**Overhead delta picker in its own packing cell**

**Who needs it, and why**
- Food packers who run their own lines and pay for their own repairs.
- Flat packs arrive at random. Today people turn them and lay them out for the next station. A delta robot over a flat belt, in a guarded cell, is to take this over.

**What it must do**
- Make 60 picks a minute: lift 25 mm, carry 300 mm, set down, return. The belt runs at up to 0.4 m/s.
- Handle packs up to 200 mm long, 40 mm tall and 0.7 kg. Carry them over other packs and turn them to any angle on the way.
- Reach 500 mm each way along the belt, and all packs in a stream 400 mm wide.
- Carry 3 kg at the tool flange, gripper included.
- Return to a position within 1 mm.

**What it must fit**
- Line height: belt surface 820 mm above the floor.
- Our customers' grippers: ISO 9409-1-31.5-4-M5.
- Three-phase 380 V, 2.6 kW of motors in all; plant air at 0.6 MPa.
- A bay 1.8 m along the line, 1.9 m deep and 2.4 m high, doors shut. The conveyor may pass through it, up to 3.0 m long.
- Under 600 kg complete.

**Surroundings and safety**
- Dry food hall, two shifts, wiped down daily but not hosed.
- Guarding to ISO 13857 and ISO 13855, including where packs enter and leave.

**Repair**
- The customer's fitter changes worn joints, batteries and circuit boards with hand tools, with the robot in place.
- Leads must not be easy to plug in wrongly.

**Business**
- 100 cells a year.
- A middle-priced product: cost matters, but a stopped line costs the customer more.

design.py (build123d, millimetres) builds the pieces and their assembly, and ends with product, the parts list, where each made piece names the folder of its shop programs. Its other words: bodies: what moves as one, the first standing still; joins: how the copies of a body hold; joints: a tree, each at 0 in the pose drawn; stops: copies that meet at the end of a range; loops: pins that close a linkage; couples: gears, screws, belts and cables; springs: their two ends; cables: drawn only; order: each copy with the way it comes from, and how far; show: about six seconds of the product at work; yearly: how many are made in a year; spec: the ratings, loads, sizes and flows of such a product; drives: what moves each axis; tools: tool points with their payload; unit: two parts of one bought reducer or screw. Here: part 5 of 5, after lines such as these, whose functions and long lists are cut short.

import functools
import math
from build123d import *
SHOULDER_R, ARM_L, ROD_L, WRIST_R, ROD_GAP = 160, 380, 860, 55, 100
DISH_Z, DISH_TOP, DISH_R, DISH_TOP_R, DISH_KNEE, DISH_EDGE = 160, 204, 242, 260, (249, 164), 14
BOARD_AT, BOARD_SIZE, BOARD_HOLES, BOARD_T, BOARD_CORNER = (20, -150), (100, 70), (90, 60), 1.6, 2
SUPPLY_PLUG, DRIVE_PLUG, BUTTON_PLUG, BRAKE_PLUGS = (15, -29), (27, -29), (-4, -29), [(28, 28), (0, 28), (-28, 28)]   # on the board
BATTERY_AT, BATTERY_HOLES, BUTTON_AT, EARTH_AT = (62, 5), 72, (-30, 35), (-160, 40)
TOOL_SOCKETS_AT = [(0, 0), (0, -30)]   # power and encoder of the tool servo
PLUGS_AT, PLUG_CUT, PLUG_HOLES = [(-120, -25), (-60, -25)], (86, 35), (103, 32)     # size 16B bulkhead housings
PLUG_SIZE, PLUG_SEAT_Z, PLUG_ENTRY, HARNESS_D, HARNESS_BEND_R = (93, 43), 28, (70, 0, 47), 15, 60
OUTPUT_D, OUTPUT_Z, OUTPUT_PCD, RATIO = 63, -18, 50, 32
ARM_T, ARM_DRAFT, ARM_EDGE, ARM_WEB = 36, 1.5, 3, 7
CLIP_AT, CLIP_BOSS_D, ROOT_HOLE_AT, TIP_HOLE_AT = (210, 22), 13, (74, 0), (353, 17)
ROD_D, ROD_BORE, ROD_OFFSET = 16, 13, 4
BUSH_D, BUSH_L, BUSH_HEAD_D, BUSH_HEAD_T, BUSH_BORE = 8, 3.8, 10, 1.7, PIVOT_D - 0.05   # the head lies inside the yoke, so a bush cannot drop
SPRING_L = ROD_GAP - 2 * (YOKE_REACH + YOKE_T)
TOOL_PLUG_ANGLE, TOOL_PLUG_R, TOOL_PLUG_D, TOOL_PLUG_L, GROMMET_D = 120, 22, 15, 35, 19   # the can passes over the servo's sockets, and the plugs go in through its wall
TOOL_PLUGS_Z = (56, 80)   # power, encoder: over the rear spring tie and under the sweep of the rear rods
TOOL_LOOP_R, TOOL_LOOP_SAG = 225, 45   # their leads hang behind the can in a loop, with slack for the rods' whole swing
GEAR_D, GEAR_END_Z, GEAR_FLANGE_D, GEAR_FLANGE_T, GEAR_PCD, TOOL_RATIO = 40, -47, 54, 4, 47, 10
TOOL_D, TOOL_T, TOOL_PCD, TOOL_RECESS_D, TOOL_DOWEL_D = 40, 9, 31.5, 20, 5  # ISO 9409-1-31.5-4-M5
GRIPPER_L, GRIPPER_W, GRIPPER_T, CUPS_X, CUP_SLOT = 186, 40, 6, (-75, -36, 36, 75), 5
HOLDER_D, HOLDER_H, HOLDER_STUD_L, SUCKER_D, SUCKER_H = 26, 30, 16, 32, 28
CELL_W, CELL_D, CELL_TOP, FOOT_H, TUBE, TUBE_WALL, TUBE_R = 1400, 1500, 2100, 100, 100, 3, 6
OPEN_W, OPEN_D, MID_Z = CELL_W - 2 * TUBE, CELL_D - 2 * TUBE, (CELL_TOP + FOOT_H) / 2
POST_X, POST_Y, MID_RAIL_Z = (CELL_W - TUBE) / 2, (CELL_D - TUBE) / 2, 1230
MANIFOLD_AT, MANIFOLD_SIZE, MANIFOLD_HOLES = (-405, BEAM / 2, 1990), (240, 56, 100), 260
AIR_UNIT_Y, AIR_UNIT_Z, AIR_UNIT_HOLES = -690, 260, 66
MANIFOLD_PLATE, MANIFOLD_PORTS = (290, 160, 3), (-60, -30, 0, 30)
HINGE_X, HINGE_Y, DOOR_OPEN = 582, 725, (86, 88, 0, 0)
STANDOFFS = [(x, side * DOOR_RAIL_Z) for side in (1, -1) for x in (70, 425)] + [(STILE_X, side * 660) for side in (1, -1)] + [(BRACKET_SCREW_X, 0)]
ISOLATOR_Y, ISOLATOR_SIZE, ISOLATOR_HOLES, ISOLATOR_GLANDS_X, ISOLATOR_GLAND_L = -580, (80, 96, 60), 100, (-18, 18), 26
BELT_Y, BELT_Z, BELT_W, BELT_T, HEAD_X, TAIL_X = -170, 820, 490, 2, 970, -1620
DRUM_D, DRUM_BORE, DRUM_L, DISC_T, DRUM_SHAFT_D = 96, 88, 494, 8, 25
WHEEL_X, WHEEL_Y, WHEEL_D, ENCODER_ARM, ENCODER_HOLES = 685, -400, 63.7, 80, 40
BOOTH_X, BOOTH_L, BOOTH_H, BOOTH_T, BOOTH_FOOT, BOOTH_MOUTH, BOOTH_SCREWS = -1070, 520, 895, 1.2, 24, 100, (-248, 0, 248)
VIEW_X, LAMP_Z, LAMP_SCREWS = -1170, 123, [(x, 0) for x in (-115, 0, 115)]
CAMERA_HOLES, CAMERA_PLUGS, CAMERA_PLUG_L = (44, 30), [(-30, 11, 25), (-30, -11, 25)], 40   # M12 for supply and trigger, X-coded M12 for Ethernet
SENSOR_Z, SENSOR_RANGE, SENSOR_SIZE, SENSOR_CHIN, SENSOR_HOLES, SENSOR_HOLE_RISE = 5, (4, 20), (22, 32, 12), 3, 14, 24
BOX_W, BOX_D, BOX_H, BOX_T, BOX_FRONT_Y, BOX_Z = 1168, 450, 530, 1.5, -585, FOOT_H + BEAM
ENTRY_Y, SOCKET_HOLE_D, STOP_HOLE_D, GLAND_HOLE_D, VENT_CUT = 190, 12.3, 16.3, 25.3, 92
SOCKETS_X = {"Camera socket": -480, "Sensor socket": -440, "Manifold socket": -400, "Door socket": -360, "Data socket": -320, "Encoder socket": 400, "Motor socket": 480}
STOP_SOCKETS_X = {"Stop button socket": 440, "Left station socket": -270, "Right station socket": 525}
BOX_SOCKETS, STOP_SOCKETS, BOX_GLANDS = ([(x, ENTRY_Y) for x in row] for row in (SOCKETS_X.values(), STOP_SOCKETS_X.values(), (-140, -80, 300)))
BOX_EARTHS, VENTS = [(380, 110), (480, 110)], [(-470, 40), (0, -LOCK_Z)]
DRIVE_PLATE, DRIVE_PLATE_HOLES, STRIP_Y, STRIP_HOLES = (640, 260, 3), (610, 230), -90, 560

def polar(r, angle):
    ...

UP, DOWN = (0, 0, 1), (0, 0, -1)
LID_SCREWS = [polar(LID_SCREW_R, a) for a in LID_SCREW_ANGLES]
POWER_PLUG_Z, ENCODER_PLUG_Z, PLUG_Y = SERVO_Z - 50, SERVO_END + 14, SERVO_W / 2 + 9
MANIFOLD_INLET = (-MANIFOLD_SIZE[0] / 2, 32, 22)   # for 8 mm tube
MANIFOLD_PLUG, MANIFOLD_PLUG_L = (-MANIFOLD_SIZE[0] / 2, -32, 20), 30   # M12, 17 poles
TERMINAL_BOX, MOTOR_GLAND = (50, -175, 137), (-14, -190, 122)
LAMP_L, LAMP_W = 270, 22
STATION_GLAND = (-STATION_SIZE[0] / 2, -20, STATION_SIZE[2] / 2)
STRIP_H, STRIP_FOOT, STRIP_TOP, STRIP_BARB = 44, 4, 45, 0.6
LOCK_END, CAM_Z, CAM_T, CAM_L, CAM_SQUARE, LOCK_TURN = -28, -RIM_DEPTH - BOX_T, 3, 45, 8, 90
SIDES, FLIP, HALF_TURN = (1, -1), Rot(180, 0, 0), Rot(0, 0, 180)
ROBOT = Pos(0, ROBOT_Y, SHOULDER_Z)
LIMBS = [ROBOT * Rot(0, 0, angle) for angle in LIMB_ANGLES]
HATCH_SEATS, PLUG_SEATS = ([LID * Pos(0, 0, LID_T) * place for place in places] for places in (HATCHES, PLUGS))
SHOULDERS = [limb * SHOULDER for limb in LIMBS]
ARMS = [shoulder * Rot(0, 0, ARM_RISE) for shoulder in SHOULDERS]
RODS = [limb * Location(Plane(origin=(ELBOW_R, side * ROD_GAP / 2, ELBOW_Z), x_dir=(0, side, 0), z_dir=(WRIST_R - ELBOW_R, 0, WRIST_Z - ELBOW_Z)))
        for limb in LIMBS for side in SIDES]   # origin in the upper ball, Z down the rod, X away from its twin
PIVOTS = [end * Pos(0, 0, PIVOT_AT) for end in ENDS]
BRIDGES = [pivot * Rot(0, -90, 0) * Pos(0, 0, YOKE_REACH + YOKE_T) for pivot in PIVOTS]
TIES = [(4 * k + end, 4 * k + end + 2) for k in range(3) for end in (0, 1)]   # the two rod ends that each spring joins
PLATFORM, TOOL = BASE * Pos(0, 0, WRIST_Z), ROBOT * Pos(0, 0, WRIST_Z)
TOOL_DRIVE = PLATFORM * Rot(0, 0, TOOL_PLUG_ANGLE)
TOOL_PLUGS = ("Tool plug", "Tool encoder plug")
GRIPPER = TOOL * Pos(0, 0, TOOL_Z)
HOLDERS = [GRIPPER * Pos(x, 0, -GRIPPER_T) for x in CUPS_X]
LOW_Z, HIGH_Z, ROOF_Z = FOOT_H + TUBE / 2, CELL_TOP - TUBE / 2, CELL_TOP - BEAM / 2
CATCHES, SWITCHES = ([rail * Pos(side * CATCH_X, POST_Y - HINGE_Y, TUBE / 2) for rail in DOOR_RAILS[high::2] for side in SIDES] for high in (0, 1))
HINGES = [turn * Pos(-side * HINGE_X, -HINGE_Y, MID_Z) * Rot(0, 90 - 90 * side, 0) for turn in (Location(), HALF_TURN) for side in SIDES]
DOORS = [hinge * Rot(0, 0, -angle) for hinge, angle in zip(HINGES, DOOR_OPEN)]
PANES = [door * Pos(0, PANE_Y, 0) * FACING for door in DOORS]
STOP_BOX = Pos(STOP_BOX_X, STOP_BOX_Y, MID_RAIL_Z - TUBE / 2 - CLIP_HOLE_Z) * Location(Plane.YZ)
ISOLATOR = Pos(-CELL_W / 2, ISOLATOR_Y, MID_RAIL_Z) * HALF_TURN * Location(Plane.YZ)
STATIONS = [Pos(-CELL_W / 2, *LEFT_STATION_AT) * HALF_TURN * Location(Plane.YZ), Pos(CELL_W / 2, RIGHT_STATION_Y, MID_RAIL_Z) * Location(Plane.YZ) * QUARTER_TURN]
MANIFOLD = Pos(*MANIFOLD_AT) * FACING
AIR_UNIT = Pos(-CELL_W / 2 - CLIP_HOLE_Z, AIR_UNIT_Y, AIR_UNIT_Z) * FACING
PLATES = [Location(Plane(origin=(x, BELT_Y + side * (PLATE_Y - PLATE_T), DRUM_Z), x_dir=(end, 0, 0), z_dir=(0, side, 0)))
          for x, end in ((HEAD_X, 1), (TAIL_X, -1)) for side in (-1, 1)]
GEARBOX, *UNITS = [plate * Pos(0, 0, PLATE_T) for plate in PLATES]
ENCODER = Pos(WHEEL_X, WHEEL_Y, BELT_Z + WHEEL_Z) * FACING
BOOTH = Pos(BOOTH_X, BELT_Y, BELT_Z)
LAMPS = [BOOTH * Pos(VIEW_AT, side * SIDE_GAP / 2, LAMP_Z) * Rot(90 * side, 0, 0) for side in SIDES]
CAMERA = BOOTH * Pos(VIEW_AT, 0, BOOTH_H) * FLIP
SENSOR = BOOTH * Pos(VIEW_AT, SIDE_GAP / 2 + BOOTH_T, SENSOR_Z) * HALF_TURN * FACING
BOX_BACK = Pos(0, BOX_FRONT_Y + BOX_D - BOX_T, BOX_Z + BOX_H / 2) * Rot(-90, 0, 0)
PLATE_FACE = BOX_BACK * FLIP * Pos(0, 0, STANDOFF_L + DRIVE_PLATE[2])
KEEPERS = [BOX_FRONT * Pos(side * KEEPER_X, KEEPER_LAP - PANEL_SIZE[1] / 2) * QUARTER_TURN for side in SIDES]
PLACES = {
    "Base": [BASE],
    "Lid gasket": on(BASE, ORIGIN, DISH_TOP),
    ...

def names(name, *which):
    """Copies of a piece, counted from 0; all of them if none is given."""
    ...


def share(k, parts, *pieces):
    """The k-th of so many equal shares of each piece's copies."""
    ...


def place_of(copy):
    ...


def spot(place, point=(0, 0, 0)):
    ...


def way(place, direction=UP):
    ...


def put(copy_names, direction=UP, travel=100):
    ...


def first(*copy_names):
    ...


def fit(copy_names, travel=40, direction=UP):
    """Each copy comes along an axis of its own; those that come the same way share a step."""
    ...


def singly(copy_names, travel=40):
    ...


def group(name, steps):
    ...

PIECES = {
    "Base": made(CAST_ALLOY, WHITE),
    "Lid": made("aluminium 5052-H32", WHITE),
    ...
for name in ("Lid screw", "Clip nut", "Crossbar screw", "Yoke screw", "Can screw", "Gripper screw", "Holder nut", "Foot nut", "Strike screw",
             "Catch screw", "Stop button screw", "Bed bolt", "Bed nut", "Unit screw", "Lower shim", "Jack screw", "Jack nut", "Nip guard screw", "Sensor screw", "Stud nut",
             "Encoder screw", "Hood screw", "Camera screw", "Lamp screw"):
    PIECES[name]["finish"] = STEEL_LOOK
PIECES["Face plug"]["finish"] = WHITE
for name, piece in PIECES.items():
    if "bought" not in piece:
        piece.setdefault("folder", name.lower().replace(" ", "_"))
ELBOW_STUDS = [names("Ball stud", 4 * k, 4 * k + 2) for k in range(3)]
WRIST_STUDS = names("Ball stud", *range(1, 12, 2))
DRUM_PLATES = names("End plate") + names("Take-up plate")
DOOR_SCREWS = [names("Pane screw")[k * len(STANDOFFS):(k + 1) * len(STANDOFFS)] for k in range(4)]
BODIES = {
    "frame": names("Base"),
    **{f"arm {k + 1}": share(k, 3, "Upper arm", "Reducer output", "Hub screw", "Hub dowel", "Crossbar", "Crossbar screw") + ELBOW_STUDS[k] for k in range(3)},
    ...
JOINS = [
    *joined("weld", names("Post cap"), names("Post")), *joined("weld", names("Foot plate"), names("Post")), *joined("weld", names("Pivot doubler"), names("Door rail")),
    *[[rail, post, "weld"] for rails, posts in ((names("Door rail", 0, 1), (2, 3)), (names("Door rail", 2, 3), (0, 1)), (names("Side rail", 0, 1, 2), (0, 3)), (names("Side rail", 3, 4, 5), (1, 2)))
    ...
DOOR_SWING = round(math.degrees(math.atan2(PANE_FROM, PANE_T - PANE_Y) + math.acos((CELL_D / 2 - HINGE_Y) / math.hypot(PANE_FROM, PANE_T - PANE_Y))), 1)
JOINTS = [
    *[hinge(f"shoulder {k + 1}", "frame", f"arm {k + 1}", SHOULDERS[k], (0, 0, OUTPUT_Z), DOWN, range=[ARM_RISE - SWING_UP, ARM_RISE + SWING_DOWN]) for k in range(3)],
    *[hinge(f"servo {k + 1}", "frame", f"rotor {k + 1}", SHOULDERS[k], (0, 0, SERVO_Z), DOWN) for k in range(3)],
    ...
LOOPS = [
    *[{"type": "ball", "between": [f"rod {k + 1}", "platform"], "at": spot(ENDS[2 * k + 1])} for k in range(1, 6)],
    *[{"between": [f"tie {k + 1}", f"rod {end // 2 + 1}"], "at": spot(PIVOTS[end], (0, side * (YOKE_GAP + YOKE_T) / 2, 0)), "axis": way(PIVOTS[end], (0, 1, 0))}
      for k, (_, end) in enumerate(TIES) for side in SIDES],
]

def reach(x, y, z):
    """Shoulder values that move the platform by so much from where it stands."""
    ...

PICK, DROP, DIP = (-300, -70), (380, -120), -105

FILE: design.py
SHOW = [
    {"move": {**reach(*PICK, -30), "belt": 200}, "seconds": 0.8},
    {"move": {**reach(*PICK, DIP), "belt": 300}, "seconds": 0.4},
    {"move": {**reach(*PICK, -10), "belt": 400}, "seconds": 0.4},
    {"move": {**reach(*DROP, -10), "tool": 90, "belt": 650}, "seconds": 1.0},
    {"move": {**reach(*DROP, DIP), "belt": 750}, "seconds": 0.4},
    {"move": {**reach(*DROP, -10), "belt": 850}, "seconds": 0.4},
    {"move": {**reach(0, -300, -30), "tool": -90, "belt": 1050}, "seconds": 0.8},
    {"move": {**reach(0, -240, DIP), "belt": 1150}, "seconds": 0.4},
    {"move": {**reach(-100, 380, -60), "tool": 180, "belt": 1400}, "seconds": 0.9},
    {"move": {**reach(0, 0, 0), "tool": 0, "belt": 1600}, "seconds": 0.8},
]

# Supply rails, all from the cabinet's terminal strip; the 10 A breakers, drives, 24 V supply, safety relay and controller on the drive plate are not drawn:
#   380 V mains, 5 x 2.5 mm2: isolator on the frame -> gland -> terminal strip; two harnesses go from there through glands to the robot's power and signal plugs
#   3 x 220 V servo drives, 4.8 A rated, 14 A peak: power socket -> 4 x 1.0 mm2 cable -> plug of each shoulder servo
#   1 x 220 V servo drive, 1.1 A rated, 3.3 A peak: power socket -> tool socket -> 4 x 0.5 mm2 cable, plugged at both ends, along rear arm and rear rod -> tool servo
#   5 V from each drive, 0.2 A, and the 3.6 V battery that keeps all four turn counts: signal socket -> shielded cable -> each shoulder encoder,
#     and -> tool encoder socket -> shielded cable of its own -> tool servo's encoder
#   24 V, 2 A fuse: signal socket -> brake board J1; J2 -> safety relay's delayed contact -> the drives' brake contacts -> J2; J3 to J5 -> each brake, 0.48 A; J6 -> release button
#     J1 is a JST VH plug, and J2 to J6 are XH plugs of 4, 2, 5, 6 and 3 poles, so that no two can change places
#   24 V, 1.6 A: supply, 8 valve outputs and 4 vacuum inputs -> 14 of the manifold socket's 17 poles -> manifold; filter fan; camera socket -> camera, 0.9 A -> both lamps
#   Tracking: trigger sensor -> controller input, which fires the camera and latches the count; belt encoder -> counter input, 0.1 mm a pulse
#   Ethernet: camera -> data socket -> coupler on the terminal rail -> controller, with each pack's place and angle
#   24 V stop loops, two channels: stop button and both stop stations in a chain, and the four door switches in another -> safety relay, stop category 1; reset and start at either station.
#     With 3 kg at full speed the robot stands after 0.1 s: 20 ms to react, and 76 ms at most to ramp down at peak torque. After 150 ms the relay's delayed contacts
#     cut the brakes' feed and give safe torque-off to all drives and the belt inverter. Clamp diodes drop the brakes fast if the mains fail.
#   Overtravel: each shoulder drive watches its own encoder. Over the last 40 degrees before a soft limit its speed limit falls from 560 to 200 degrees a second;
#     above that, or past the limit, it trips and drops its brake, so that no drive pushes into a buffer.
#     The controller compares these settings at every start, and refuses to run if they differ.
#   380 V inverter, 0.8 A: -> motor socket -> belt gearmotor
#   Earth: mains -> a lug of its own on the welded cabinet and frame; second lug -> terminal strip and panel; power socket -> lug in the base; each motor by its cable
#   Air, 0.6 MPa: plant -> air unit -> 8 mm tube -> manifold -> four 6 mm tubes -> fitting, holder and cup
# Cables and tubes are tied to frame, arm and rods at their points; the ties are not drawn


def route(body, place, *points):
    """Points of a cable on one body: (x, y, z, dx, dy, dz) in a frame."""
    return [[body, spot(place, p[:3]), way(place, p[3:])] for p in points]


def cable(d, finish, *runs):
    return {"d": d, "finish": finish, "through": [point for run in runs for point in run]}


def down_the_web(k, x, y, *last):
    """From over a duct's mouth, down the web and back over the reducer, at x across and y above the axis."""
    return route("frame", SHOULDERS[k], (x, DISH_Z + 6, -58, 0, -1, 0), (x, y + 26, -58, 0, -1, 0), (x, y, -86, 0, 0, -1), *last)


WORLD, WIRE_Z, HIGH_WIRE_Z = Location(), 194, 201
POWER_RUNS = [
    [(-110, 15, WIRE_Z, 0, 1, 0), (-70, 58, WIRE_Z, 1, 0, 0), (110, 52, WIRE_Z, 1, -0.2, 0), (160, 0, WIRE_Z, 0.27, -1, 0)],
    [(-126, 15, WIRE_Z, 0, 1, 0), (-74, 137, WIRE_Z, 0.57, 0.82, 0)],
    [(-112, -65, WIRE_Z, 0, -1, 0), (-110, -102, WIRE_Z, 0, -1, 0)]]
SIGNAL_RUNS = [
    [(-44, -45, WIRE_Z, 1, 0, 0), (148, -40, WIRE_Z, 1, 0.2, 0)],
    [(-68, 15, HIGH_WIRE_Z, 0, 1, 0), (-48, 90, HIGH_WIRE_Z, 0.2, 1, 0), (-46, 143, WIRE_Z, -0.4, 1, -0.2)],
    [(-70, -65, WIRE_Z, 0, -1, 0), (-70, -118, WIRE_Z, 0, -1, 0), (-92, -143, WIRE_Z, -1, 0.1, 0)]]


def on_board(plug):
    return BOARD_AT[0] + plug[0], BOARD_AT[1] + plug[1], WIRE_Z - 1


def to_terminal(x, start):
    """From a point inside the cabinet's back, in a bow up into the terminal strip."""
    bow = [((x + start[0]) / 2, ENTRY_Y - 15, -80, x - start[0], 0, 0)] if x != start[0] else []
    return route("frame", BOX_BACK, (*start, 0, 0, -1), *bow) + route("frame", PLATE_FACE, (x, STRIP_Y - STRIP_H / 2, 36, 0, 1, -0.3))


def to_socket(x):
    """Into a plug on the cabinet's back."""
    return route("frame", BOX_BACK, (x, ENTRY_Y, BOX_T + 70, 0, 0, -1), (x, ENTRY_Y, BOX_T + 43, 0, 0, -1))

def harness(k):
    """From a plug under cross tube and bridge, along the left rear roof beam and the rail, and down the outside of the rear left post to its gland."""
    (x, y), lane, beside = BOX_GLANDS[k], 18 * k, HARNESS_D / 2 + 1
    start, post, top = PLUGS_AT[k][0], POST_Y + 12 + lane, CELL_TOP + beside + 4
    low, edge = spot(PLUG_SEATS[k], PLUG_ENTRY)[2], -POST_X - 42
    return cable(HARNESS_D, "grey rubber", route("frame", PLUG_SEATS[k] * Pos(*PLUG_ENTRY), (-15, 0, 0, 1, 0, 0), (90, 0, 0, 1, 0, 0)),
                 route("frame", WORLD, (start, 165, low, 0, 1, 0), (lane - 160, 330, low + 20, -0.1, 1, 0.15), (lane - 162, 480, ROOF_Z + 10, 0, 1, 0.2), (lane - 166, 635, CELL_TOP + beside + 1, -0.1, 1, 0), (-250, post, CELL_TOP + beside + 1, -1, 0, 0),
                       (edge, post, top, -1, 0, 0), (edge - HARNESS_BEND_R, post, top - HARNESS_BEND_R, 0, 0, -1), (-CELL_W / 2 - beside, post, 1850, 0, 0, -1),
                       (-CELL_W / 2 - beside, post, 420, 0, 0, -1), (-CELL_W / 2 - beside, 560, 250 - lane, 0, -1, 0), (x - 60, 120, 250 - lane, 1, -1, 0)),
                 route("frame", BOX_BACK, (x, y, 60, 0, 0, -1)), to_terminal(x, (x, y, -12)))


BRAKE_RUNS = [
    [(*on_board(BRAKE_PLUGS[0]), 0.6, 1, 0.2), (96, -46, HIGH_WIRE_Z, 0.8, 1, 0), (132, -25, WIRE_Z, 1, 0, -0.2)],
    [(*on_board(BRAKE_PLUGS[1]), 0, 1, 0.2), (14, -45, HIGH_WIRE_Z, 0, 1, 0), (6, 58, HIGH_WIRE_Z, -0.3, 1, 0), (-38, 130, WIRE_Z - 4, -1, 1, -0.2)],
    [(*on_board(BRAKE_PLUGS[2]), -1, 0.4, 0.2), (-70, -114, HIGH_WIRE_Z, -1, -0.3, 0)]]
BOX_LEADS, STOP_LEADS = {name: to_socket(x) for name, x in SOCKETS_X.items()}, [to_socket(x) for x, _ in STOP_SOCKETS]
LUG_LEADS = [route("frame", lug, (45, 0, 10, -1, 0, -0.4), (15, 0, 2.5, -1, 0, 0)) for lug in PLACES["Earth lug"]]
HOSE_ROD = 5   # the left limb's rear rod
EARTH = "#a8b820 rubber"


def over_the_rail(switch):
    """From a door switch round the inner face of its rail, and along the top to the right."""
    (x, y, _), out = switch.position, math.copysign(1, switch.position.Y)
    inner, low = out * OPEN_D / 2, CELL_TOP - TUBE
    return route("frame", WORLD, (x, y - 2 * out, low - 5, 0, -out, 0), (x, inner + 8 * out, low - 6, 0, -out, 0), (x, inner - 12 * out, low + 16, 0, 0, 1),
                 (x, inner - 12 * out, CELL_TOP - 14, 0, 0, 1), (x + 8, inner + 10 * out, CELL_TOP + 8, 0.5, out, 0), (x + 90, out * POST_Y, CELL_TOP + 4, 1, 0, 0),
                 (OPEN_W / 2 - 80, out * POST_Y, CELL_TOP + 4, 1, 0, 0))


def camera_lead(k):
    """Supply (0) and Ethernet lead (1), side by side: down the hood's corner, out of its mouth, and in a bow along the conveyor."""
    lane = 8 * k
    return (route("frame", CAMERA * Pos(*CAMERA_PLUGS[k]), (-CAMERA_PLUG_L, 0, 0, -1, 0, 0))
            + route("frame", BOOTH * Pos(0, lane), (-245, -236, 700, 0, 0, -1), (-245, -236, 180, 0, 0, -1), (-250, -236, 100, -0.1, 0, -1), (-280, -255, 45, -1, -1, -0.5), (-320, -320, -15, -0.3, -0.3, -1))
            + route("frame", Pos(0, lane, lane / 2), (-1200, -490, 600, 1, 0, 0), (-800, -475, 730, 1, 0, 0), (-715, -440, 640, 0.2, 0.6, -1), (-690, -130, 330, 0.3, 1, -0.5), (-560, 10, 245, 1, 0, -0.1)))


def mains_lead(k):
    """From a gland of the isolator down the back of the front left post, and along the floor: to the cabinet (0), and from the plant (1)."""
    (_, h, d), x, floor_x = ISOLATOR_SIZE, -POST_X - 20 * k, -CELL_W / 2 - 14 - 20 * k
    return (route("frame", ISOLATOR * Pos(ISOLATOR_GLANDS_X[k], -h / 2, d / 2), (0, -2, 0, 0, -1, 0), (0, -ISOLATOR_GLAND_L - 10, 0, 0, -1, 0))
            + route("frame", WORLD, (x, -641, 900, 0, 0, -1), (x, -641, 560, 0, 0, -1), (floor_x - 30, -560, 280, 0, 0, -1), (floor_x - 20, -555, 110, 0, 0, -1), (floor_x, -450, 8, 0, 1, 0)))


def tool_cable(k):
    """Power (0) and encoder lead (1), side by side: in a loop under the dish, and along the rear arm and a rear rod to the can."""
    (upper, lower), lane, low = PLACES[TOOL_PLUGS[k]], 6 * k, TOOL_PLUGS_Z[k] - TOOL_LOOP_SAG
    beside = ARM_T / 2 + 3.5
    return cable(5.5, "black rubber",
                 route("frame", upper, (0, 0, TOOL_PLUG_L, 0, 0, 1)),
                 route("frame", ROBOT * Pos(0, -lane), (2, 0, -60, 0, 0, -1), (-32, -8, -195, 0, 0, -1), (4, -8, -250, 1, 0, 0), (46, 0, -180, 0, 0, 1), (20, 30, lane / 2 - 70, -0.1, 0.6, 1)),
                 route("arm 2", ARMS[1] * Pos(0, lane), (40, -25, 34, 1, 0.2, 0), (*CLIP_AT, beside, 1, 0.1, 0), (290, 36, beside, 1, 0.25, 0), (ARM_L, 50, 36, 1, -0.2, 0.3)),
                 route("rod 4", RODS[3] * Pos(ROD_OFFSET, -lane), (8, -48, 15, 0.1, 0.1, 1), *[(11, 3, along, 0, 0, 1) for along in (150, 420, 570)], (5, -14, 640, -0.2, -0.3, 1)),
                 route("platform", TOOL_DRIVE, (TOOL_LOOP_R, -25, low + 30, -0.2, 0.4, -1), (TOOL_LOOP_R - 55, -4, low, -1, 0.1, 0.1)),
                 route("platform", lower, (0, 0, TOOL_PLUG_L + 8, 0, 0, -1), (0, 0, TOOL_PLUG_L, 0, 0, -1)))


def vacuum_hose(k):
    """From the manifold through a loose loop, tied along a rod, and in a second loop to its cup."""
    x, step = MANIFOLD_AT[0] + MANIFOLD_PORTS[k], 7 * k
    tie = (16 + 6.5 * (k // 2), 3.3 - 6.6 * (k % 2))
    to_cup = ([(-305 + 3 * step, -20 - step, 25, 0, 0, -1), (-175, -step, -48 + 3 * step, 1, 0, 0)] if k < 2 else
              [(10, 25 - step, 165, 1, 0, 0.25), (190 - 3 * (21 - step), 25 - step, 75, 0, 0, -1), (CUPS_X[k] + 40, 0, -45, -1, 0, -1)])
    return cable(6, "#e4e2da plastic",
                 route("frame", MANIFOLD, (MANIFOLD_PORTS[k], -MANIFOLD_SIZE[2] / 2 - 8, MANIFOLD_SIZE[1] / 2, 0, -1, 0)),
                 route("frame", WORLD, (x - 20, -20 - step, 1790, -0.3, -0.1, -1), (-555, -50 - step, 1640 + step, -1, 0, 0), (-660 + step, -70 - step, 1735, 0, 0, 1), (-555, -100 - step, 1832 - step, 1, -0.2, 0)),
                 route(f"rod {HOSE_ROD + 1}", RODS[HOSE_ROD], (*tie, 330, 0, 0, 1), (*tie, 540, 0, 0, 1)),
                 route("platform", TOOL, *to_cup),
                 route("tool", HOLDERS[k], (0, 0, HOLDER_STUD_L + 20, 0, 0, -1), (0, 0, HOLDER_STUD_L + 6, 0, 0, -1)))


CABLES = [
    *[cable(7, "orange rubber", route("frame", ROBOT, *POWER_RUNS[k]), down_the_web(k, 0, 58, (0, PLUG_Y + 2, POWER_PLUG_Z + 14, 0, 0, -1))) for k in range(3)],
    *[cable(5, "green rubber", route("frame", ROBOT, *SIGNAL_RUNS[k]), down_the_web(k, 10, 67, (6, 64, POWER_PLUG_Z, 0, 0, -1), (0, PLUG_Y + 3, ENCODER_PLUG_Z + 9, 0, 0, -1))) for k in range(3)],
    *[cable(4, "grey rubber", route("frame", ROBOT, *BRAKE_RUNS[k]), down_the_web(k, -10, 60, (-9, PLUG_Y + 2, POWER_PLUG_Z + 14, 0, 0, -1))) for k in range(3)],
    *[cable(5, "grey rubber", route("frame", ROBOT, (-50 - lane, -65, WIRE_Z, 0, -1, 0), (-42 - lane, -170, WIRE_Z, 0.1, -1, 0), (10, -202 - lane, WIRE_Z, 1, 0, 0), (*on_board(plug), 0, 1, 0)))
      for lane, plug in ((0, SUPPLY_PLUG), (7, DRIVE_PLUG))],
    *[cable(2, finish, route("frame", ROBOT, (BATTERY_AT[0] - 8 * pole, BATTERY_AT[1] - 9, WIRE_Z, 0, -1, 0), (30, -30 + 2 * pole, WIRE_Z, -1, 0, 0), (-44, -30 + 2 * pole, WIRE_Z, -1, 0, 0)))
      for pole, finish in zip(SIDES, ("red rubber", "black rubber"))],
    *[cable(2, "grey rubber", route("frame", ROBOT * Pos(1.5 * pole, 0), (*BUTTON_AT, DISH_Z + 20, 0, 0, 1), (-30, 20, WIRE_Z - 6, 0, -1, 0), (-36, -178, WIRE_Z - 6, 0, -1, 0),
                                    (2, -193 + 1.5 * pole, WIRE_Z - 3, 1, 0, 0), (*on_board(BUTTON_PLUG), 0, 1, 0))) for pole in SIDES],
    cable(4, "orange rubber", route("frame", ROBOT, (-104, 5, WIRE_Z, 1, 0, 0), (-75, 25, WIRE_Z, 1, 0.2, 0), (-24, 13, WIRE_Z, 1, -0.5, 0), (*TOOL_SOCKETS_AT[0], DISH_Z + 10, 0, 0, -1))),
    cable(4, "green rubber", route("frame", ROBOT, (-44, -18, WIRE_Z - 2, 1, 0, 0), (-24, -20, WIRE_Z - 3, 1, -0.3, -0.1), (*TOOL_SOCKETS_AT[1], DISH_Z + 10, 0, 0, -1))),
    *[tool_cable(k) for k in range(2)],
    *[vacuum_hose(k) for k in range(4)],
    cable(7, "black rubber", route("frame", MANIFOLD * Pos(*MANIFOLD_PLUG), (-MANIFOLD_PLUG_L, 0, 0, -1, 0, 0)),
          route("frame", WORLD, (-590, 70, 1985, 0, 1, 0), (-594, 560, 1990, 0, 1, 0), (-594, 642, 1900, 0, 0, -1), (-594, 642, 450, 0, 0, -1), (-470, 300, 270, 0.3, -1, -0.1)), BOX_LEADS["Manifold socket"]),
    cable(5, "black rubber", route("frame", ENCODER, (19, 0, 46, 1, 0, 0.3)),
          route("frame", WORLD, (770, -475, 790, 0.3, 0, -1), (608, -470, 620, 0, 0.1, -1), (606, -200, 330, 0, 1, -0.5), (500, 10, 260, -1, 0, -0.1)), BOX_LEADS["Encoder socket"]),
    cable(5, "#b4472f rubber", route("frame", STOP_BOX, (0, -82, 25, 0, -1, 0)), route("frame", WORLD, (760, 300, 770, 0.2, -0.3, -1), (815, 250, 330, 0, -0.2, -1), (660, 170, 215, -1, -0.4, 0)), STOP_LEADS[0]),
    cable(6, "black rubber", route("frame", STATIONS[0] * Pos(*STATION_GLAND), (-2, 0, 0, -1, 0, 0), (-16, 0, 0, -1, 0, 0)),
          route("frame", WORLD, (-706, -612, 1296, 0, 1, -0.2), (-705, -520, 1290, 0, 1, -0.1), (-705, -495, 1240, 0, 0, -1), (-705, -520, 1150, 0.1, -1, -0.8), (-630, -630, 1060, 0.3, -0.4, -1),
                (-622, -646, 950, 0, 0, -1), (-622, -646, 300, 0, 0, -1), (-606, -560, 206, 0, 1, 0), (-606, -140, 206, 0, 1, 0), (-420, 20, 190, 1, 0, 0)), STOP_LEADS[1]),
    cable(6, "black rubber", route("frame", STATIONS[1] * Pos(*STATION_GLAND), (-2, 0, 0, -1, 0, 0), (-20, 0, 0, -1, 0, 0)),
          route("frame", WORLD, (685, -646, 1020, 0, 0, -1), (685, -646, 300, 0, 0, -1), (688, -560, 204, 0, 1, 0), (688, -140, 204, 0, 1, 0), (600, -10, 212, -1, 0, 0)), STOP_LEADS[2]),
    cable(7, "black rubber", camera_lead(0), BOX_LEADS["Camera socket"]),
    cable(7, "grey rubber", camera_lead(1), route("frame", WORLD, (-400, 20, 250, 1, 0, 0)), BOX_LEADS["Data socket"]),
    *[cable(4, "black rubber", route("frame", CAMERA, (0, -22 * side, 25, 0, -side, 0)), route("frame", lamp, (0, 660 * side, 8, 0, -side, 0), (0, side * LAMP_W / 2, 8, 0, -side, 0)))
      for side, lamp in zip(SIDES, LAMPS)],
    cable(4, "black rubber", route("frame", SENSOR, (0, SENSOR_SIZE[1] - SENSOR_CHIN, SENSOR_SIZE[2] / 2, 0, 1, 0)),
          route("frame", WORLD, (-1130, 105, 885, 1, 0.4, 0), (-1020, 118, 810, 1, 0, -0.6), (-780, 112, 750, 1, 0, -0.2), (-650, 112, 600, 0, 0, -1), (-645, 112, 340, 0.2, 0, -1), (-500, 60, 240, 1, -1, -0.2)), BOX_LEADS["Sensor socket"]),
    cable(6.5, "black rubber", route("frame", GEARBOX * Pos(*MOTOR_GLAND), (15, 0, 0, -1, 0, 0), (-5, 0, 0, -1, 0, 0)),
          route("frame", WORLD, (790, -540, 470, 0, 0.4, -1), (730, -120, 280, -0.4, 1, -0.1), (570, 0, 240, -1, 0, 0)), BOX_LEADS["Motor socket"]),
    *[harness(k) for k in range(2)],
    cable(HARNESS_D, "black rubber", mains_lead(1), route("frame", WORLD, (-CELL_W / 2 - 34, CELL_D / 2, 8, 0, 1, 0))),
    cable(HARNESS_D, "black rubber", mains_lead(0), route("frame", WORLD, (-500, 60, 8, 1, 0.3, 0), (150, 110, 8, 1, 0, 0), (BOX_GLANDS[2][0], 60, 130, 0, -0.3, 1)),
          route("frame", BOX_BACK, (*BOX_GLANDS[2], 60, 0, 0, -1)), to_terminal(180, (*BOX_GLANDS[2], -12))),
    *[cable(5, "grey rubber", to_terminal(x / 2, start)) for x, start in [(x, (x, y, -10)) for x, y in BOX_SOCKETS + STOP_SOCKETS] + [(-510, (*VENTS[0], BOX_T - 50))]],
    *[cable(4, "grey rubber", route("frame", SWITCHES[k], (-15, -4, 5, -1, 0, 0)), route("frame", SWITCHES[k + 1], (15, -4, 5, -1, 0, 0))) for k in (0, 2)],
    cable(4, "grey rubber", over_the_rail(SWITCHES[1]), route("frame", WORLD, (POST_X, -560, CELL_TOP + 7, 0, 1, 0), (POST_X, 560, CELL_TOP + 7, 0, 1, 0)),
          [[body, at, [-v for v in along]] for body, at, along in over_the_rail(SWITCHES[2])[::-1]]),
    cable(4, "grey rubber", route("frame", SWITCHES[3], (0, 2, 5, 0, 1, 0), (10, 70, 5, 0.5, 1, 0)),
          route("frame", WORLD, (-200, 636, 1995, -1, 0, 0), (-500, 640, 1992, -1, 0, 0), (-584, 644, 1900, 0, 0, -1), (-584, 644, 450, 0, 0, -1), (-440, 300, 270, 0.3, -1, -0.1)), BOX_LEADS["Door socket"]),
    cable(4, EARTH, route("frame", ROBOT, (-136, -35, WIRE_Z + 4, -1, 0, 0)), LUG_LEADS[0]),
    cable(4, EARTH, route("frame", BOX_BACK, (BOX_GLANDS[2][0] + HARNESS_D / 2, ENTRY_Y, -11, 0.3, 0, -1)), LUG_LEADS[1]),
    cable(4, EARTH, route("frame", PLATE_FACE, (258, STRIP_Y - STRIP_H / 2, 20, 0, -1, 0)), LUG_LEADS[2]),
    cable(4, EARTH, route("frame", PLACES["Earth lug"][3], (15, 0, 2.5, 1, 0, 0.3)), route("frame", WORLD, (250, -380, BOX_Z + 20, 0, 1, 0)), LUG_LEADS[2]),
    cable(6, "#e4e2da plastic", route("frame", AIR_UNIT, (0, 0, 102, 0, 0, 1), (0, 0, 124, 0, 0, 1), (-45, -60, 160, -0.6, -1, -0.3), (-70, 4 - AIR_UNIT_Z, -60, 0, 0, -1), (-70, 4 - AIR_UNIT_Z, -300, 0, 0, -1))),
    cable(8, "black plastic", route("frame", AIR_UNIT, (0, 0, -6, 0, 0, -1), (0, 0, -60, 0, 0, -1)),
          route("frame", WORLD, (-688, -490, 206, 0, 1, 0), (-688, 380, 206, 0, 1, 0), (-592, 628, 380, 0, 0, 1), (-592, 628, 1900, 0, 0, 1), (-590, 550, 1975, 0, -1, 0), (-588, 90, 2015, 0, -1, 0.05)),
          route("frame", MANIFOLD * Pos(*MANIFOLD_INLET), (-20, 0, 0, 1, 0, 0), (0, 0, 0, 1, 0, 0))),
]

EAST, WEST, FRONT, REAR = (1, 0, 0), (-1, 0, 0), (0, -1, 0), (0, 1, 0)
SERVO_PARTS = ("Servo case", "Servo stator", "Servo rotor", "Front bearing", "Rear bearing", "Servo brake", "Servo encoder")
REDUCER_PARTS = ("Reducer case", "Reducer seal", "Reducer output", "Reducer input", "Output bearing", "Input bearing")


def shoulder_steps(k):
    mine = lambda *pieces: share(k, 3, *pieces)
    front, back = way(SHOULDERS[k]), way(SHOULDERS[k], DOWN)
    return [
        group(f"drive {k + 1}", [first(*mine(*REDUCER_PARTS)), put(mine(*SERVO_PARTS), back, 60), *fit(mine("Servo screw"), 160)]),
        put(f"@drive {k + 1}", back, 200), *fit(mine("Reducer screw"), 250), *singly(mine("Face plug"), 20), *fit(mine("Buffer"), 20), *fit(mine("Buffer screw"), 25),
        group(f"arm {k + 1}", [first(*mine("Upper arm")), put(mine("Hub dowel"), back, 30), put(mine("Crossbar"), back, 70), *fit(mine("Crossbar screw")), *fit(ELBOW_STUDS[k])]),
        put(f"@arm {k + 1}", front, 30), *fit(mine("Hub screw"), 60)]


def tie_steps(k):
    """Each yoke takes its plug and, from inside, its two bushes, and is then screwed into the spring."""
    bushes = lambda end: [{"put": [copy], "path": [[(BUSH_L + 0.2) * v for v in way(place_of(copy), DOWN)], [20 * v for v in way(PIVOTS[end], EAST)]]} for copy in share(end, 12, "Pivot bush")]
    yokes = [group(f"yoke {end + 1}", [first(*names("Yoke", end)), *fit(names("Spring plug", end), 10), *fit(names("Yoke screw", end), 30), *bushes(end)]) for end in TIES[k]]
    return group(f"tie {k + 1}", [first(*names("Tie spring", k)), *yokes, *[put(f"@yoke {end + 1}", way(BRIDGES[end], DOWN), 12) for end in TIES[k]]])


def rod_steps(k):
    """The first rod of a pair takes both ties; they are stretched and pinned to the second when that sits on its balls."""
    mine = lambda *pieces: share(k, 6, *pieces)
    inward = way(RODS[k], WEST)
    steps = [first(*mine("Rod tube")), *fit(mine("Socket"), 40, DOWN), put(mine("Wear cup"), inward, 20)]
    if k % 2 == 0:
        steps += [tie_steps(k), tie_steps(k + 1), put(f"@tie {k + 1}", inward, 30), put(f"@tie {k + 2}", inward, 30), *fit(mine("Pivot pin"), 30)]
    return group(f"rod {k + 1}", steps)


def rail_steps(k):
    return [group(f"door rail {k + 1}", [first(*names("Door rail", k)), *fit(share(k, 4, "Pivot doubler"), 80, EAST)]), put(f"@door rail {k + 1}", EAST)]


def door_steps(k):
    mine = lambda *pieces: share(k, 4, *pieces)
    return [
        group(f"door frame {k + 1}", [first(*mine("Hinge bar")), put(mine("Door bar", "Pane bracket"), way(DOORS[k], EAST), 40), put(mine("Stile"), way(DOORS[k], EAST), 40), *fit(mine("Standoff")),
                                      *fit(mine("Stile cap"), 20), *fit(mine("Door bush"), 40, DOWN), *fit(mine("Door pivot"), 40, DOWN)]),
        *fit(mine("Lower shim", "Upper shim")), put(f"@door frame {k + 1}", way(HINGES[k], FRONT), 200), *fit(mine("Pivot screw"), 130), *fit(mine("Rail plug"))]


def pane_steps(k):
    mine = lambda *pieces: share(k, 4, *pieces)
    return [
        group(f"pane {k + 1}", [first(*mine("Door pane")), *fit(mine("Handle")), *fit(mine("Handle screw")), *fit(mine("Strike")), *fit(mine("Strike screw"))]),
        put(f"@pane {k + 1}", way(PANES[k]), 60), *fit(DOOR_SCREWS[k])]


def plate_steps(k):
    """An end plate takes its shield and the gearmotor or a flange unit, and slides onto its shaft."""
    steps = [first(DRUM_PLATES[k]), put(names("Drum shield", k), way(PLATES[k], DOWN), 20)]
    if k >= 2:
        steps += [put(names("Jack pad", k - 2), way(PLATES[k]), 20)]
    if k == 0:
        steps += [put(["Gearmotor-1", "Worm wheel-1"], FRONT, 20), *fit(names("Gearbox screw"), 40)]
    else:
        mine = lambda *pieces: share(k - 1, 3, *pieces)
        steps += [put(mine("Unit housing", "Unit insert"), way(PLATES[k]), 20), *fit(mine("Unit screw")), *fit(mine("Unit nut"))]
    return [group(f"plate {k + 1}", steps), put(f"@plate {k + 1}", way(PLATES[k]), 140), *(fit(share(k - 1, 3, "Unit set screw")) if k else [])]


def drum_steps(k):
    steps = [first(("Head shaft-1", "Tail shaft-1")[k]), put(names("Drum tube", k), FRONT, 700), put(names("Drum disc", 2 * k), FRONT, 160), put(names("Drum disc", 2 * k + 1), REAR, 160)]
    steps += [put("Key-1", EAST, 20)] * (k == 0) + plate_steps(2 * k) + plate_steps(2 * k + 1)
    return [group(f"drum {k + 1}", steps), put(f"@drum {k + 1}", (EAST, WEST)[k], 200), *fit(share(k, 2, "Plate screw"))]


PANEL_TILT = 20
ORDER = [
    first("Post-3"), put(names("Side rail", 3, 4, 5), REAR), put("Post-2", REAR), *[step for k in range(4) for step in rail_steps(k)],
    put(names("Post", 0, 3), EAST), put(names("Side rail", 0, 1, 2), EAST, 150),
    put(names("Post cap")), put(names("Foot plate"), DOWN), put(names("Cross tube")), put(names("Roof beam")), put("Roof bridge-1"), put("Manifold plate-1", REAR), *fit(names("Guard clip"), 50), *fit(names("Weld stud")), *fit(names("Roof standoff")),
    group("cabinet", [
        first("Cabinet shell-1"), put("Cabinet floor-1", DOWN), put("Cabinet front-1", FRONT), put(names("Rim rail"), FRONT), put(names("Rim stile"), FRONT), put(names("Panel keeper"), FRONT),
        group("cabinet back", [first("Cabinet back-1"), *fit(names("Plate standoff"))]), put("@cabinet back", REAR)]),
    {"put": ["@cabinet"], "path": [[0, 0, 60], [0, -700, 0]]},
    *[put(leg) for leg in names("Conveyor leg")], put(names("Leg plate")), put(names("Conveyor side")), *fit(names("Side bush")), *fit(names("Roller lug"), 250), *fit(names("Jack lug"), 40, REAR), put(names("Mounting pad"), DOWN),
    *fit(share(0, 1, *SOCKETS_X, *STOP_SOCKETS_X, "Gland") + names("Earth screw", 1, 2)), *fit(share(0, 1, "Socket nut", "Stop socket nut", "Gland nut") + names("Earth lug", 1, 2), BOX_D),
    *fit(names("Earth nut", 0, 1), BOX_D), *[step for name in ("Drive plate", "Drive plate screw", "Terminal rail", "Strip screw", "Terminal strip") for step in fit(names(name), BOX_D)],
    put("Panel gasket-1", FRONT, 40),
    group("panel", [first("Cabinet panel-1"), *fit(names("Earth stud")), *fit(names("Earth lug", 3)), *fit(names("Earth nut", 2)), put(names("Pull"), FRONT),
                    put(["Lock-1", "Lock plug-1"], FRONT), *fit(names("Lock nut"))]),
    {"put": ["@panel"], "turn": {"at": spot(KEEPERS[0]), "axis": list(EAST), "angle": PANEL_TILT}, "path": [[0, *polar(45, 90 + PANEL_TILT)], [0, -200, 0]]},
    put("Lock cam-1", REAR, BOX_D), put("Cam screw-1", REAR, BOX_D), put(["Filter fan-1", "Outlet filter-1"], REAR),
    *[step for k in range(4) for step in door_steps(k)],
    *[step for k in range(4) for step in (group(f"foot {k + 1}", [first(f"Foot-{k + 1}"), put(f"Foot nut-{k + 1}")]), put(f"@foot {k + 1}", DOWN, 60))],
    put("Slider bed-1", UP, 60), put("Infeed bed-1", UP, 60), *fit(names("Bed bolt"), 50), put(names("Bed shim"), UP, 60), *fit(names("Bed nut"), 20), *drum_steps(0), *drum_steps(1),
    *[{"put": share(k, 2, "Roller spindle", "Return roller"), "path": [[80, 0, -4], [0, 600, 0]]} for k in range(2)], *fit(names("Roller screw") + names("Roller shoulder screw")),
    {"put": ["Belt-1"], "in_place": "wound"},   # laid round the drums open, with the tail slackened, and hot-spliced there in a portable press
    *[step for k in range(2) for step in (group(f"jack {k + 1}", [first(f"Jack screw-{k + 1}"), *fit(names("Jack nut", k), 40, DOWN)]), put(f"@jack {k + 1}", EAST, 40))],
    *fit(names("Nip guard"), 250, EAST), *fit(names("Nip guard screw"), 20),
    put(["Belt encoder-1", "Measuring wheel-1"]), *singly(names("Encoder screw"), 100), group("sensor hood", [first("Sensor hood-1"), put("Sensor hood back-1", REAR)]), put("@sensor hood"),
    group("camera hood", [
        first("Camera hood rear-1"), put(names("Camera hood end"), FRONT), put("Camera hood front-1", FRONT), put("Camera hood roof-1"), put("Camera-1", DOWN, BOOTH_H), *fit(names("Camera screw")),
        put(names("Lamp"), DOWN, 2 * LAMP_Z), *fit(names("Lamp screw")), *fit(names("Trigger sensor")), *fit(names("Sensor screw") + names("Reflector"), 25)]),
    put("@camera hood"), *singly(names("Hood screw"), 20),
    *fit(names("Manifold"), 90), *fit(names("Manifold screw")), *fit(names("Manifold nut")),
    *fit(names("Air unit")), *fit(names("Air unit screw")), *fit(names("Stop button")), *fit(names("Stop button screw")),
    *fit(names("Stop station") + names("Isolator")), *fit(names("Stud nut"), 70), *fit(names("Isolator handle")),
    *singly(share(0, 1, "Catch", "Door switch", "Catch screw")), put(names("Mounting stud") + names("Mounting dowel"), DOWN),
    group("robot", [
        first("Base-1"), *[step for k in range(3) for step in shoulder_steps(k)],
        *fit(names("Cover gasket"), 150, DOWN), *fit(names("Motor cover"), 150, DOWN), *fit(names("Cover screw"), 20),
        put(["Tool socket-1", "Tool encoder socket-1", "Brake button-1"], DOWN, 40), *fit(share(0, 2, *TOOL_PLUGS)),
        put(["Brake board-1", "Battery-1"]), *fit(names("Board screw")), put("Earth lug-1"), put("Earth screw-1"),
        put("Lid gasket-1"), put(names("Gasket spacer")[:len(LID_SCREWS)]), put("Lid-1"), *fit(names("Lid screw")), put(["Power socket-1", "Signal socket-1"]), *fit(names("Plug screw")),
        put(names("Hatch gasket")), put(names("Gasket spacer")[len(LID_SCREWS):]), put(names("Hatch")), *fit(names("Hatch screw")),
        group("platform", [
            first("Platform-1"), *fit(WRIST_STUDS, 15), put(share(0, 1, "Tool gear case", "Tool gear output", "Tool gear input", "Tool gear bearing")), *fit(names("Tool gear screw")),
            put(share(0, 1, "Tool servo case", "Tool servo stator", "Tool servo rotor")), *fit(names("Tool servo screw"), 90), put("Motor can-1", UP, 120), *fit(names("Can screw")),
            *fit(names("Grommet")), *fit(share(1, 2, *TOOL_PLUGS)),
            group("gripper", [
                first("Gripper bar-1"), put("Tool dowel-1", UP, 20), put(names("Green cup holder") + names("Orange cup holder"), DOWN, 30), *fit(names("Holder nut")), *fit(names("Fitting")), put(names("Suction cup"), DOWN, 30)]),
            put("Tool flange-1", DOWN, 40), put("End washer-1", DOWN, 70), put("End screw-1", DOWN, 80), *fit(names("Flange set screw")), put("@gripper", DOWN, 30), *fit(names("Gripper screw"), 70)]),
        *[rod_steps(k) for k in range(6)],
        put("@rod 1", way(RODS[0], EAST), 15), put("@platform", way(RODS[0], WEST), 15), *[put(f"@rod {k + 1}", way(RODS[k], EAST), 12) for k in range(1, 6)],
        *[step for k in (1, 3, 5) for step in fit(share(k, 6, "Pivot pin"), 30)]]),
    {"put": ["@robot"], "path": [[0, 0, -85], [0, -1900, 0]]},
    *[{"put": [copy], "path": [[0, 0, -drop], [60 * v for v in way(LIMBS[k // 2], EAST)]]} for name, drop in (("Mounting washer", 18), ("Mounting nut", 15)) for k, copy in enumerate(names(name))],
    put(["Power plug-1", "Signal plug-1"]),
    *fit(names("Guard pane")), *fit(names("Pane screw")[4 * len(STANDOFFS):]), *singly(names("Clip nut"), 130),
    *fit(names("Roof pane")), *fit(names("Roof screw")),
    *[step for k in range(4) for step in pane_steps(k)],
]

product = {
    "name": "Four-axis delta picker in its packing cell",
    "yearly": 100,
    "pieces": PIECES,
    "bodies": BODIES,
    "joins": JOINS,
    "joints": JOINTS,
    "loops": LOOPS,
    "couples": [
        *[{"follows": f"servo {k}", "drive": f"shoulder {k}", "ratio": RATIO, "between": [f"Reducer input-{k}", f"Reducer output-{k}"], "unit": True} for k in (1, 2, 3)],
        {"follows": "tool servo", "drive": "tool", "ratio": TOOL_RATIO, "between": ["Tool gear input-1", "Tool gear output-1"], "unit": True},
        {"follows": "tail", "drive": "belt", "between": ["Drum tube-2", "Drum tube-1"], "belt": "Belt-1"},
        *[{"follows": f"roller {k}", "drive": "belt", "between": [f"Return roller-{k}", "Drum tube-1"], "belt": "Belt-1", "crossed": True} for k in (1, 2)],
        {"follows": "encoder", "drive": "belt", "ratio": (DRUM_D + BELT_T) / WHEEL_D, "between": ["Measuring wheel-1", "Drum tube-1"], "belt": "Belt-1", "crossed": True},
    ],
    "stops": [stop for k, post in enumerate((3, 4, 1, 2)) for stop in (
        {"joint": f"door {k + 1}", "at": -DOOR_OPEN[k], "between": [f"Strike-{2 * k + 1}", ("Door switch-1", "Catch-1", "Door switch-3", "Catch-3")[k]]},
        {"joint": f"door {k + 1}", "at": DOOR_SWING - DOOR_OPEN[k], "between": [f"Door pane-{k + 1}", f"Post-{post}"]})]
             + [{"joint": "lock", "at": at, "between": ["Lock plug-1", "Lock-1"]} for at in (0, LOCK_TURN)],
    "springs": [{"copy": f"Tie spring-{k + 1}", "from": [f"tie {k + 1}", spot(PLACES["Tie spring"][k])], "to": [f"tie {k + 1}", spot(PLACES["Tie spring"][k], (0, 0, SPRING_L))]} for k in range(6)],
    "drives": [
        # 2.4 and 7.2 N m through 32:1 at 92%; 3,000 rpm. With 3 kg a shoulder needs 26 N m at rest and 150 at 3 g
        *[{"joint": f"shoulder {k}", "by": [f"Servo stator-{k}", f"Servo rotor-{k}"], "rated": 70, "peak": 200, "speed": 560, "brake": True} for k in (1, 2, 3)],
        {"joint": "tool", "by": ["Tool servo stator-1", "Tool servo rotor-1"], "rated": 3, "peak": 9, "speed": 1800},
        {"joint": "belt", "by": ["Gearmotor-1", "Worm wheel-1"], "rated": 20, "peak": 40, "speed": 540},
    ],
    # The flange's rating, gripper included. The four cups fitted hold 110 N: with a factor of 2, flat packs of 0.8 kg in all at 3 g; heavier ones take a gripper of their own
    "tools": [{"on": "Tool flange-1", "at": spot(GRIPPER), "payload_kg": 3}],
    "cables": CABLES,
    "order": ORDER,
    "show": SHOW,
    "spec": {"grams": 472000, "volts": 380, "watts": 2600, "mates": [["Tool flange-1", f"PCD {TOOL_PCD}"]],
             "flows": [{"of": "air", "bar": -0.85, "in": spot(holder, (0, 0, 2 - HOLDER_H - SUCKER_H)), "out": spot(holder, (0, 0, HOLDER_STUD_L + 15)), "bore": 2} for holder in HOLDERS]},
}
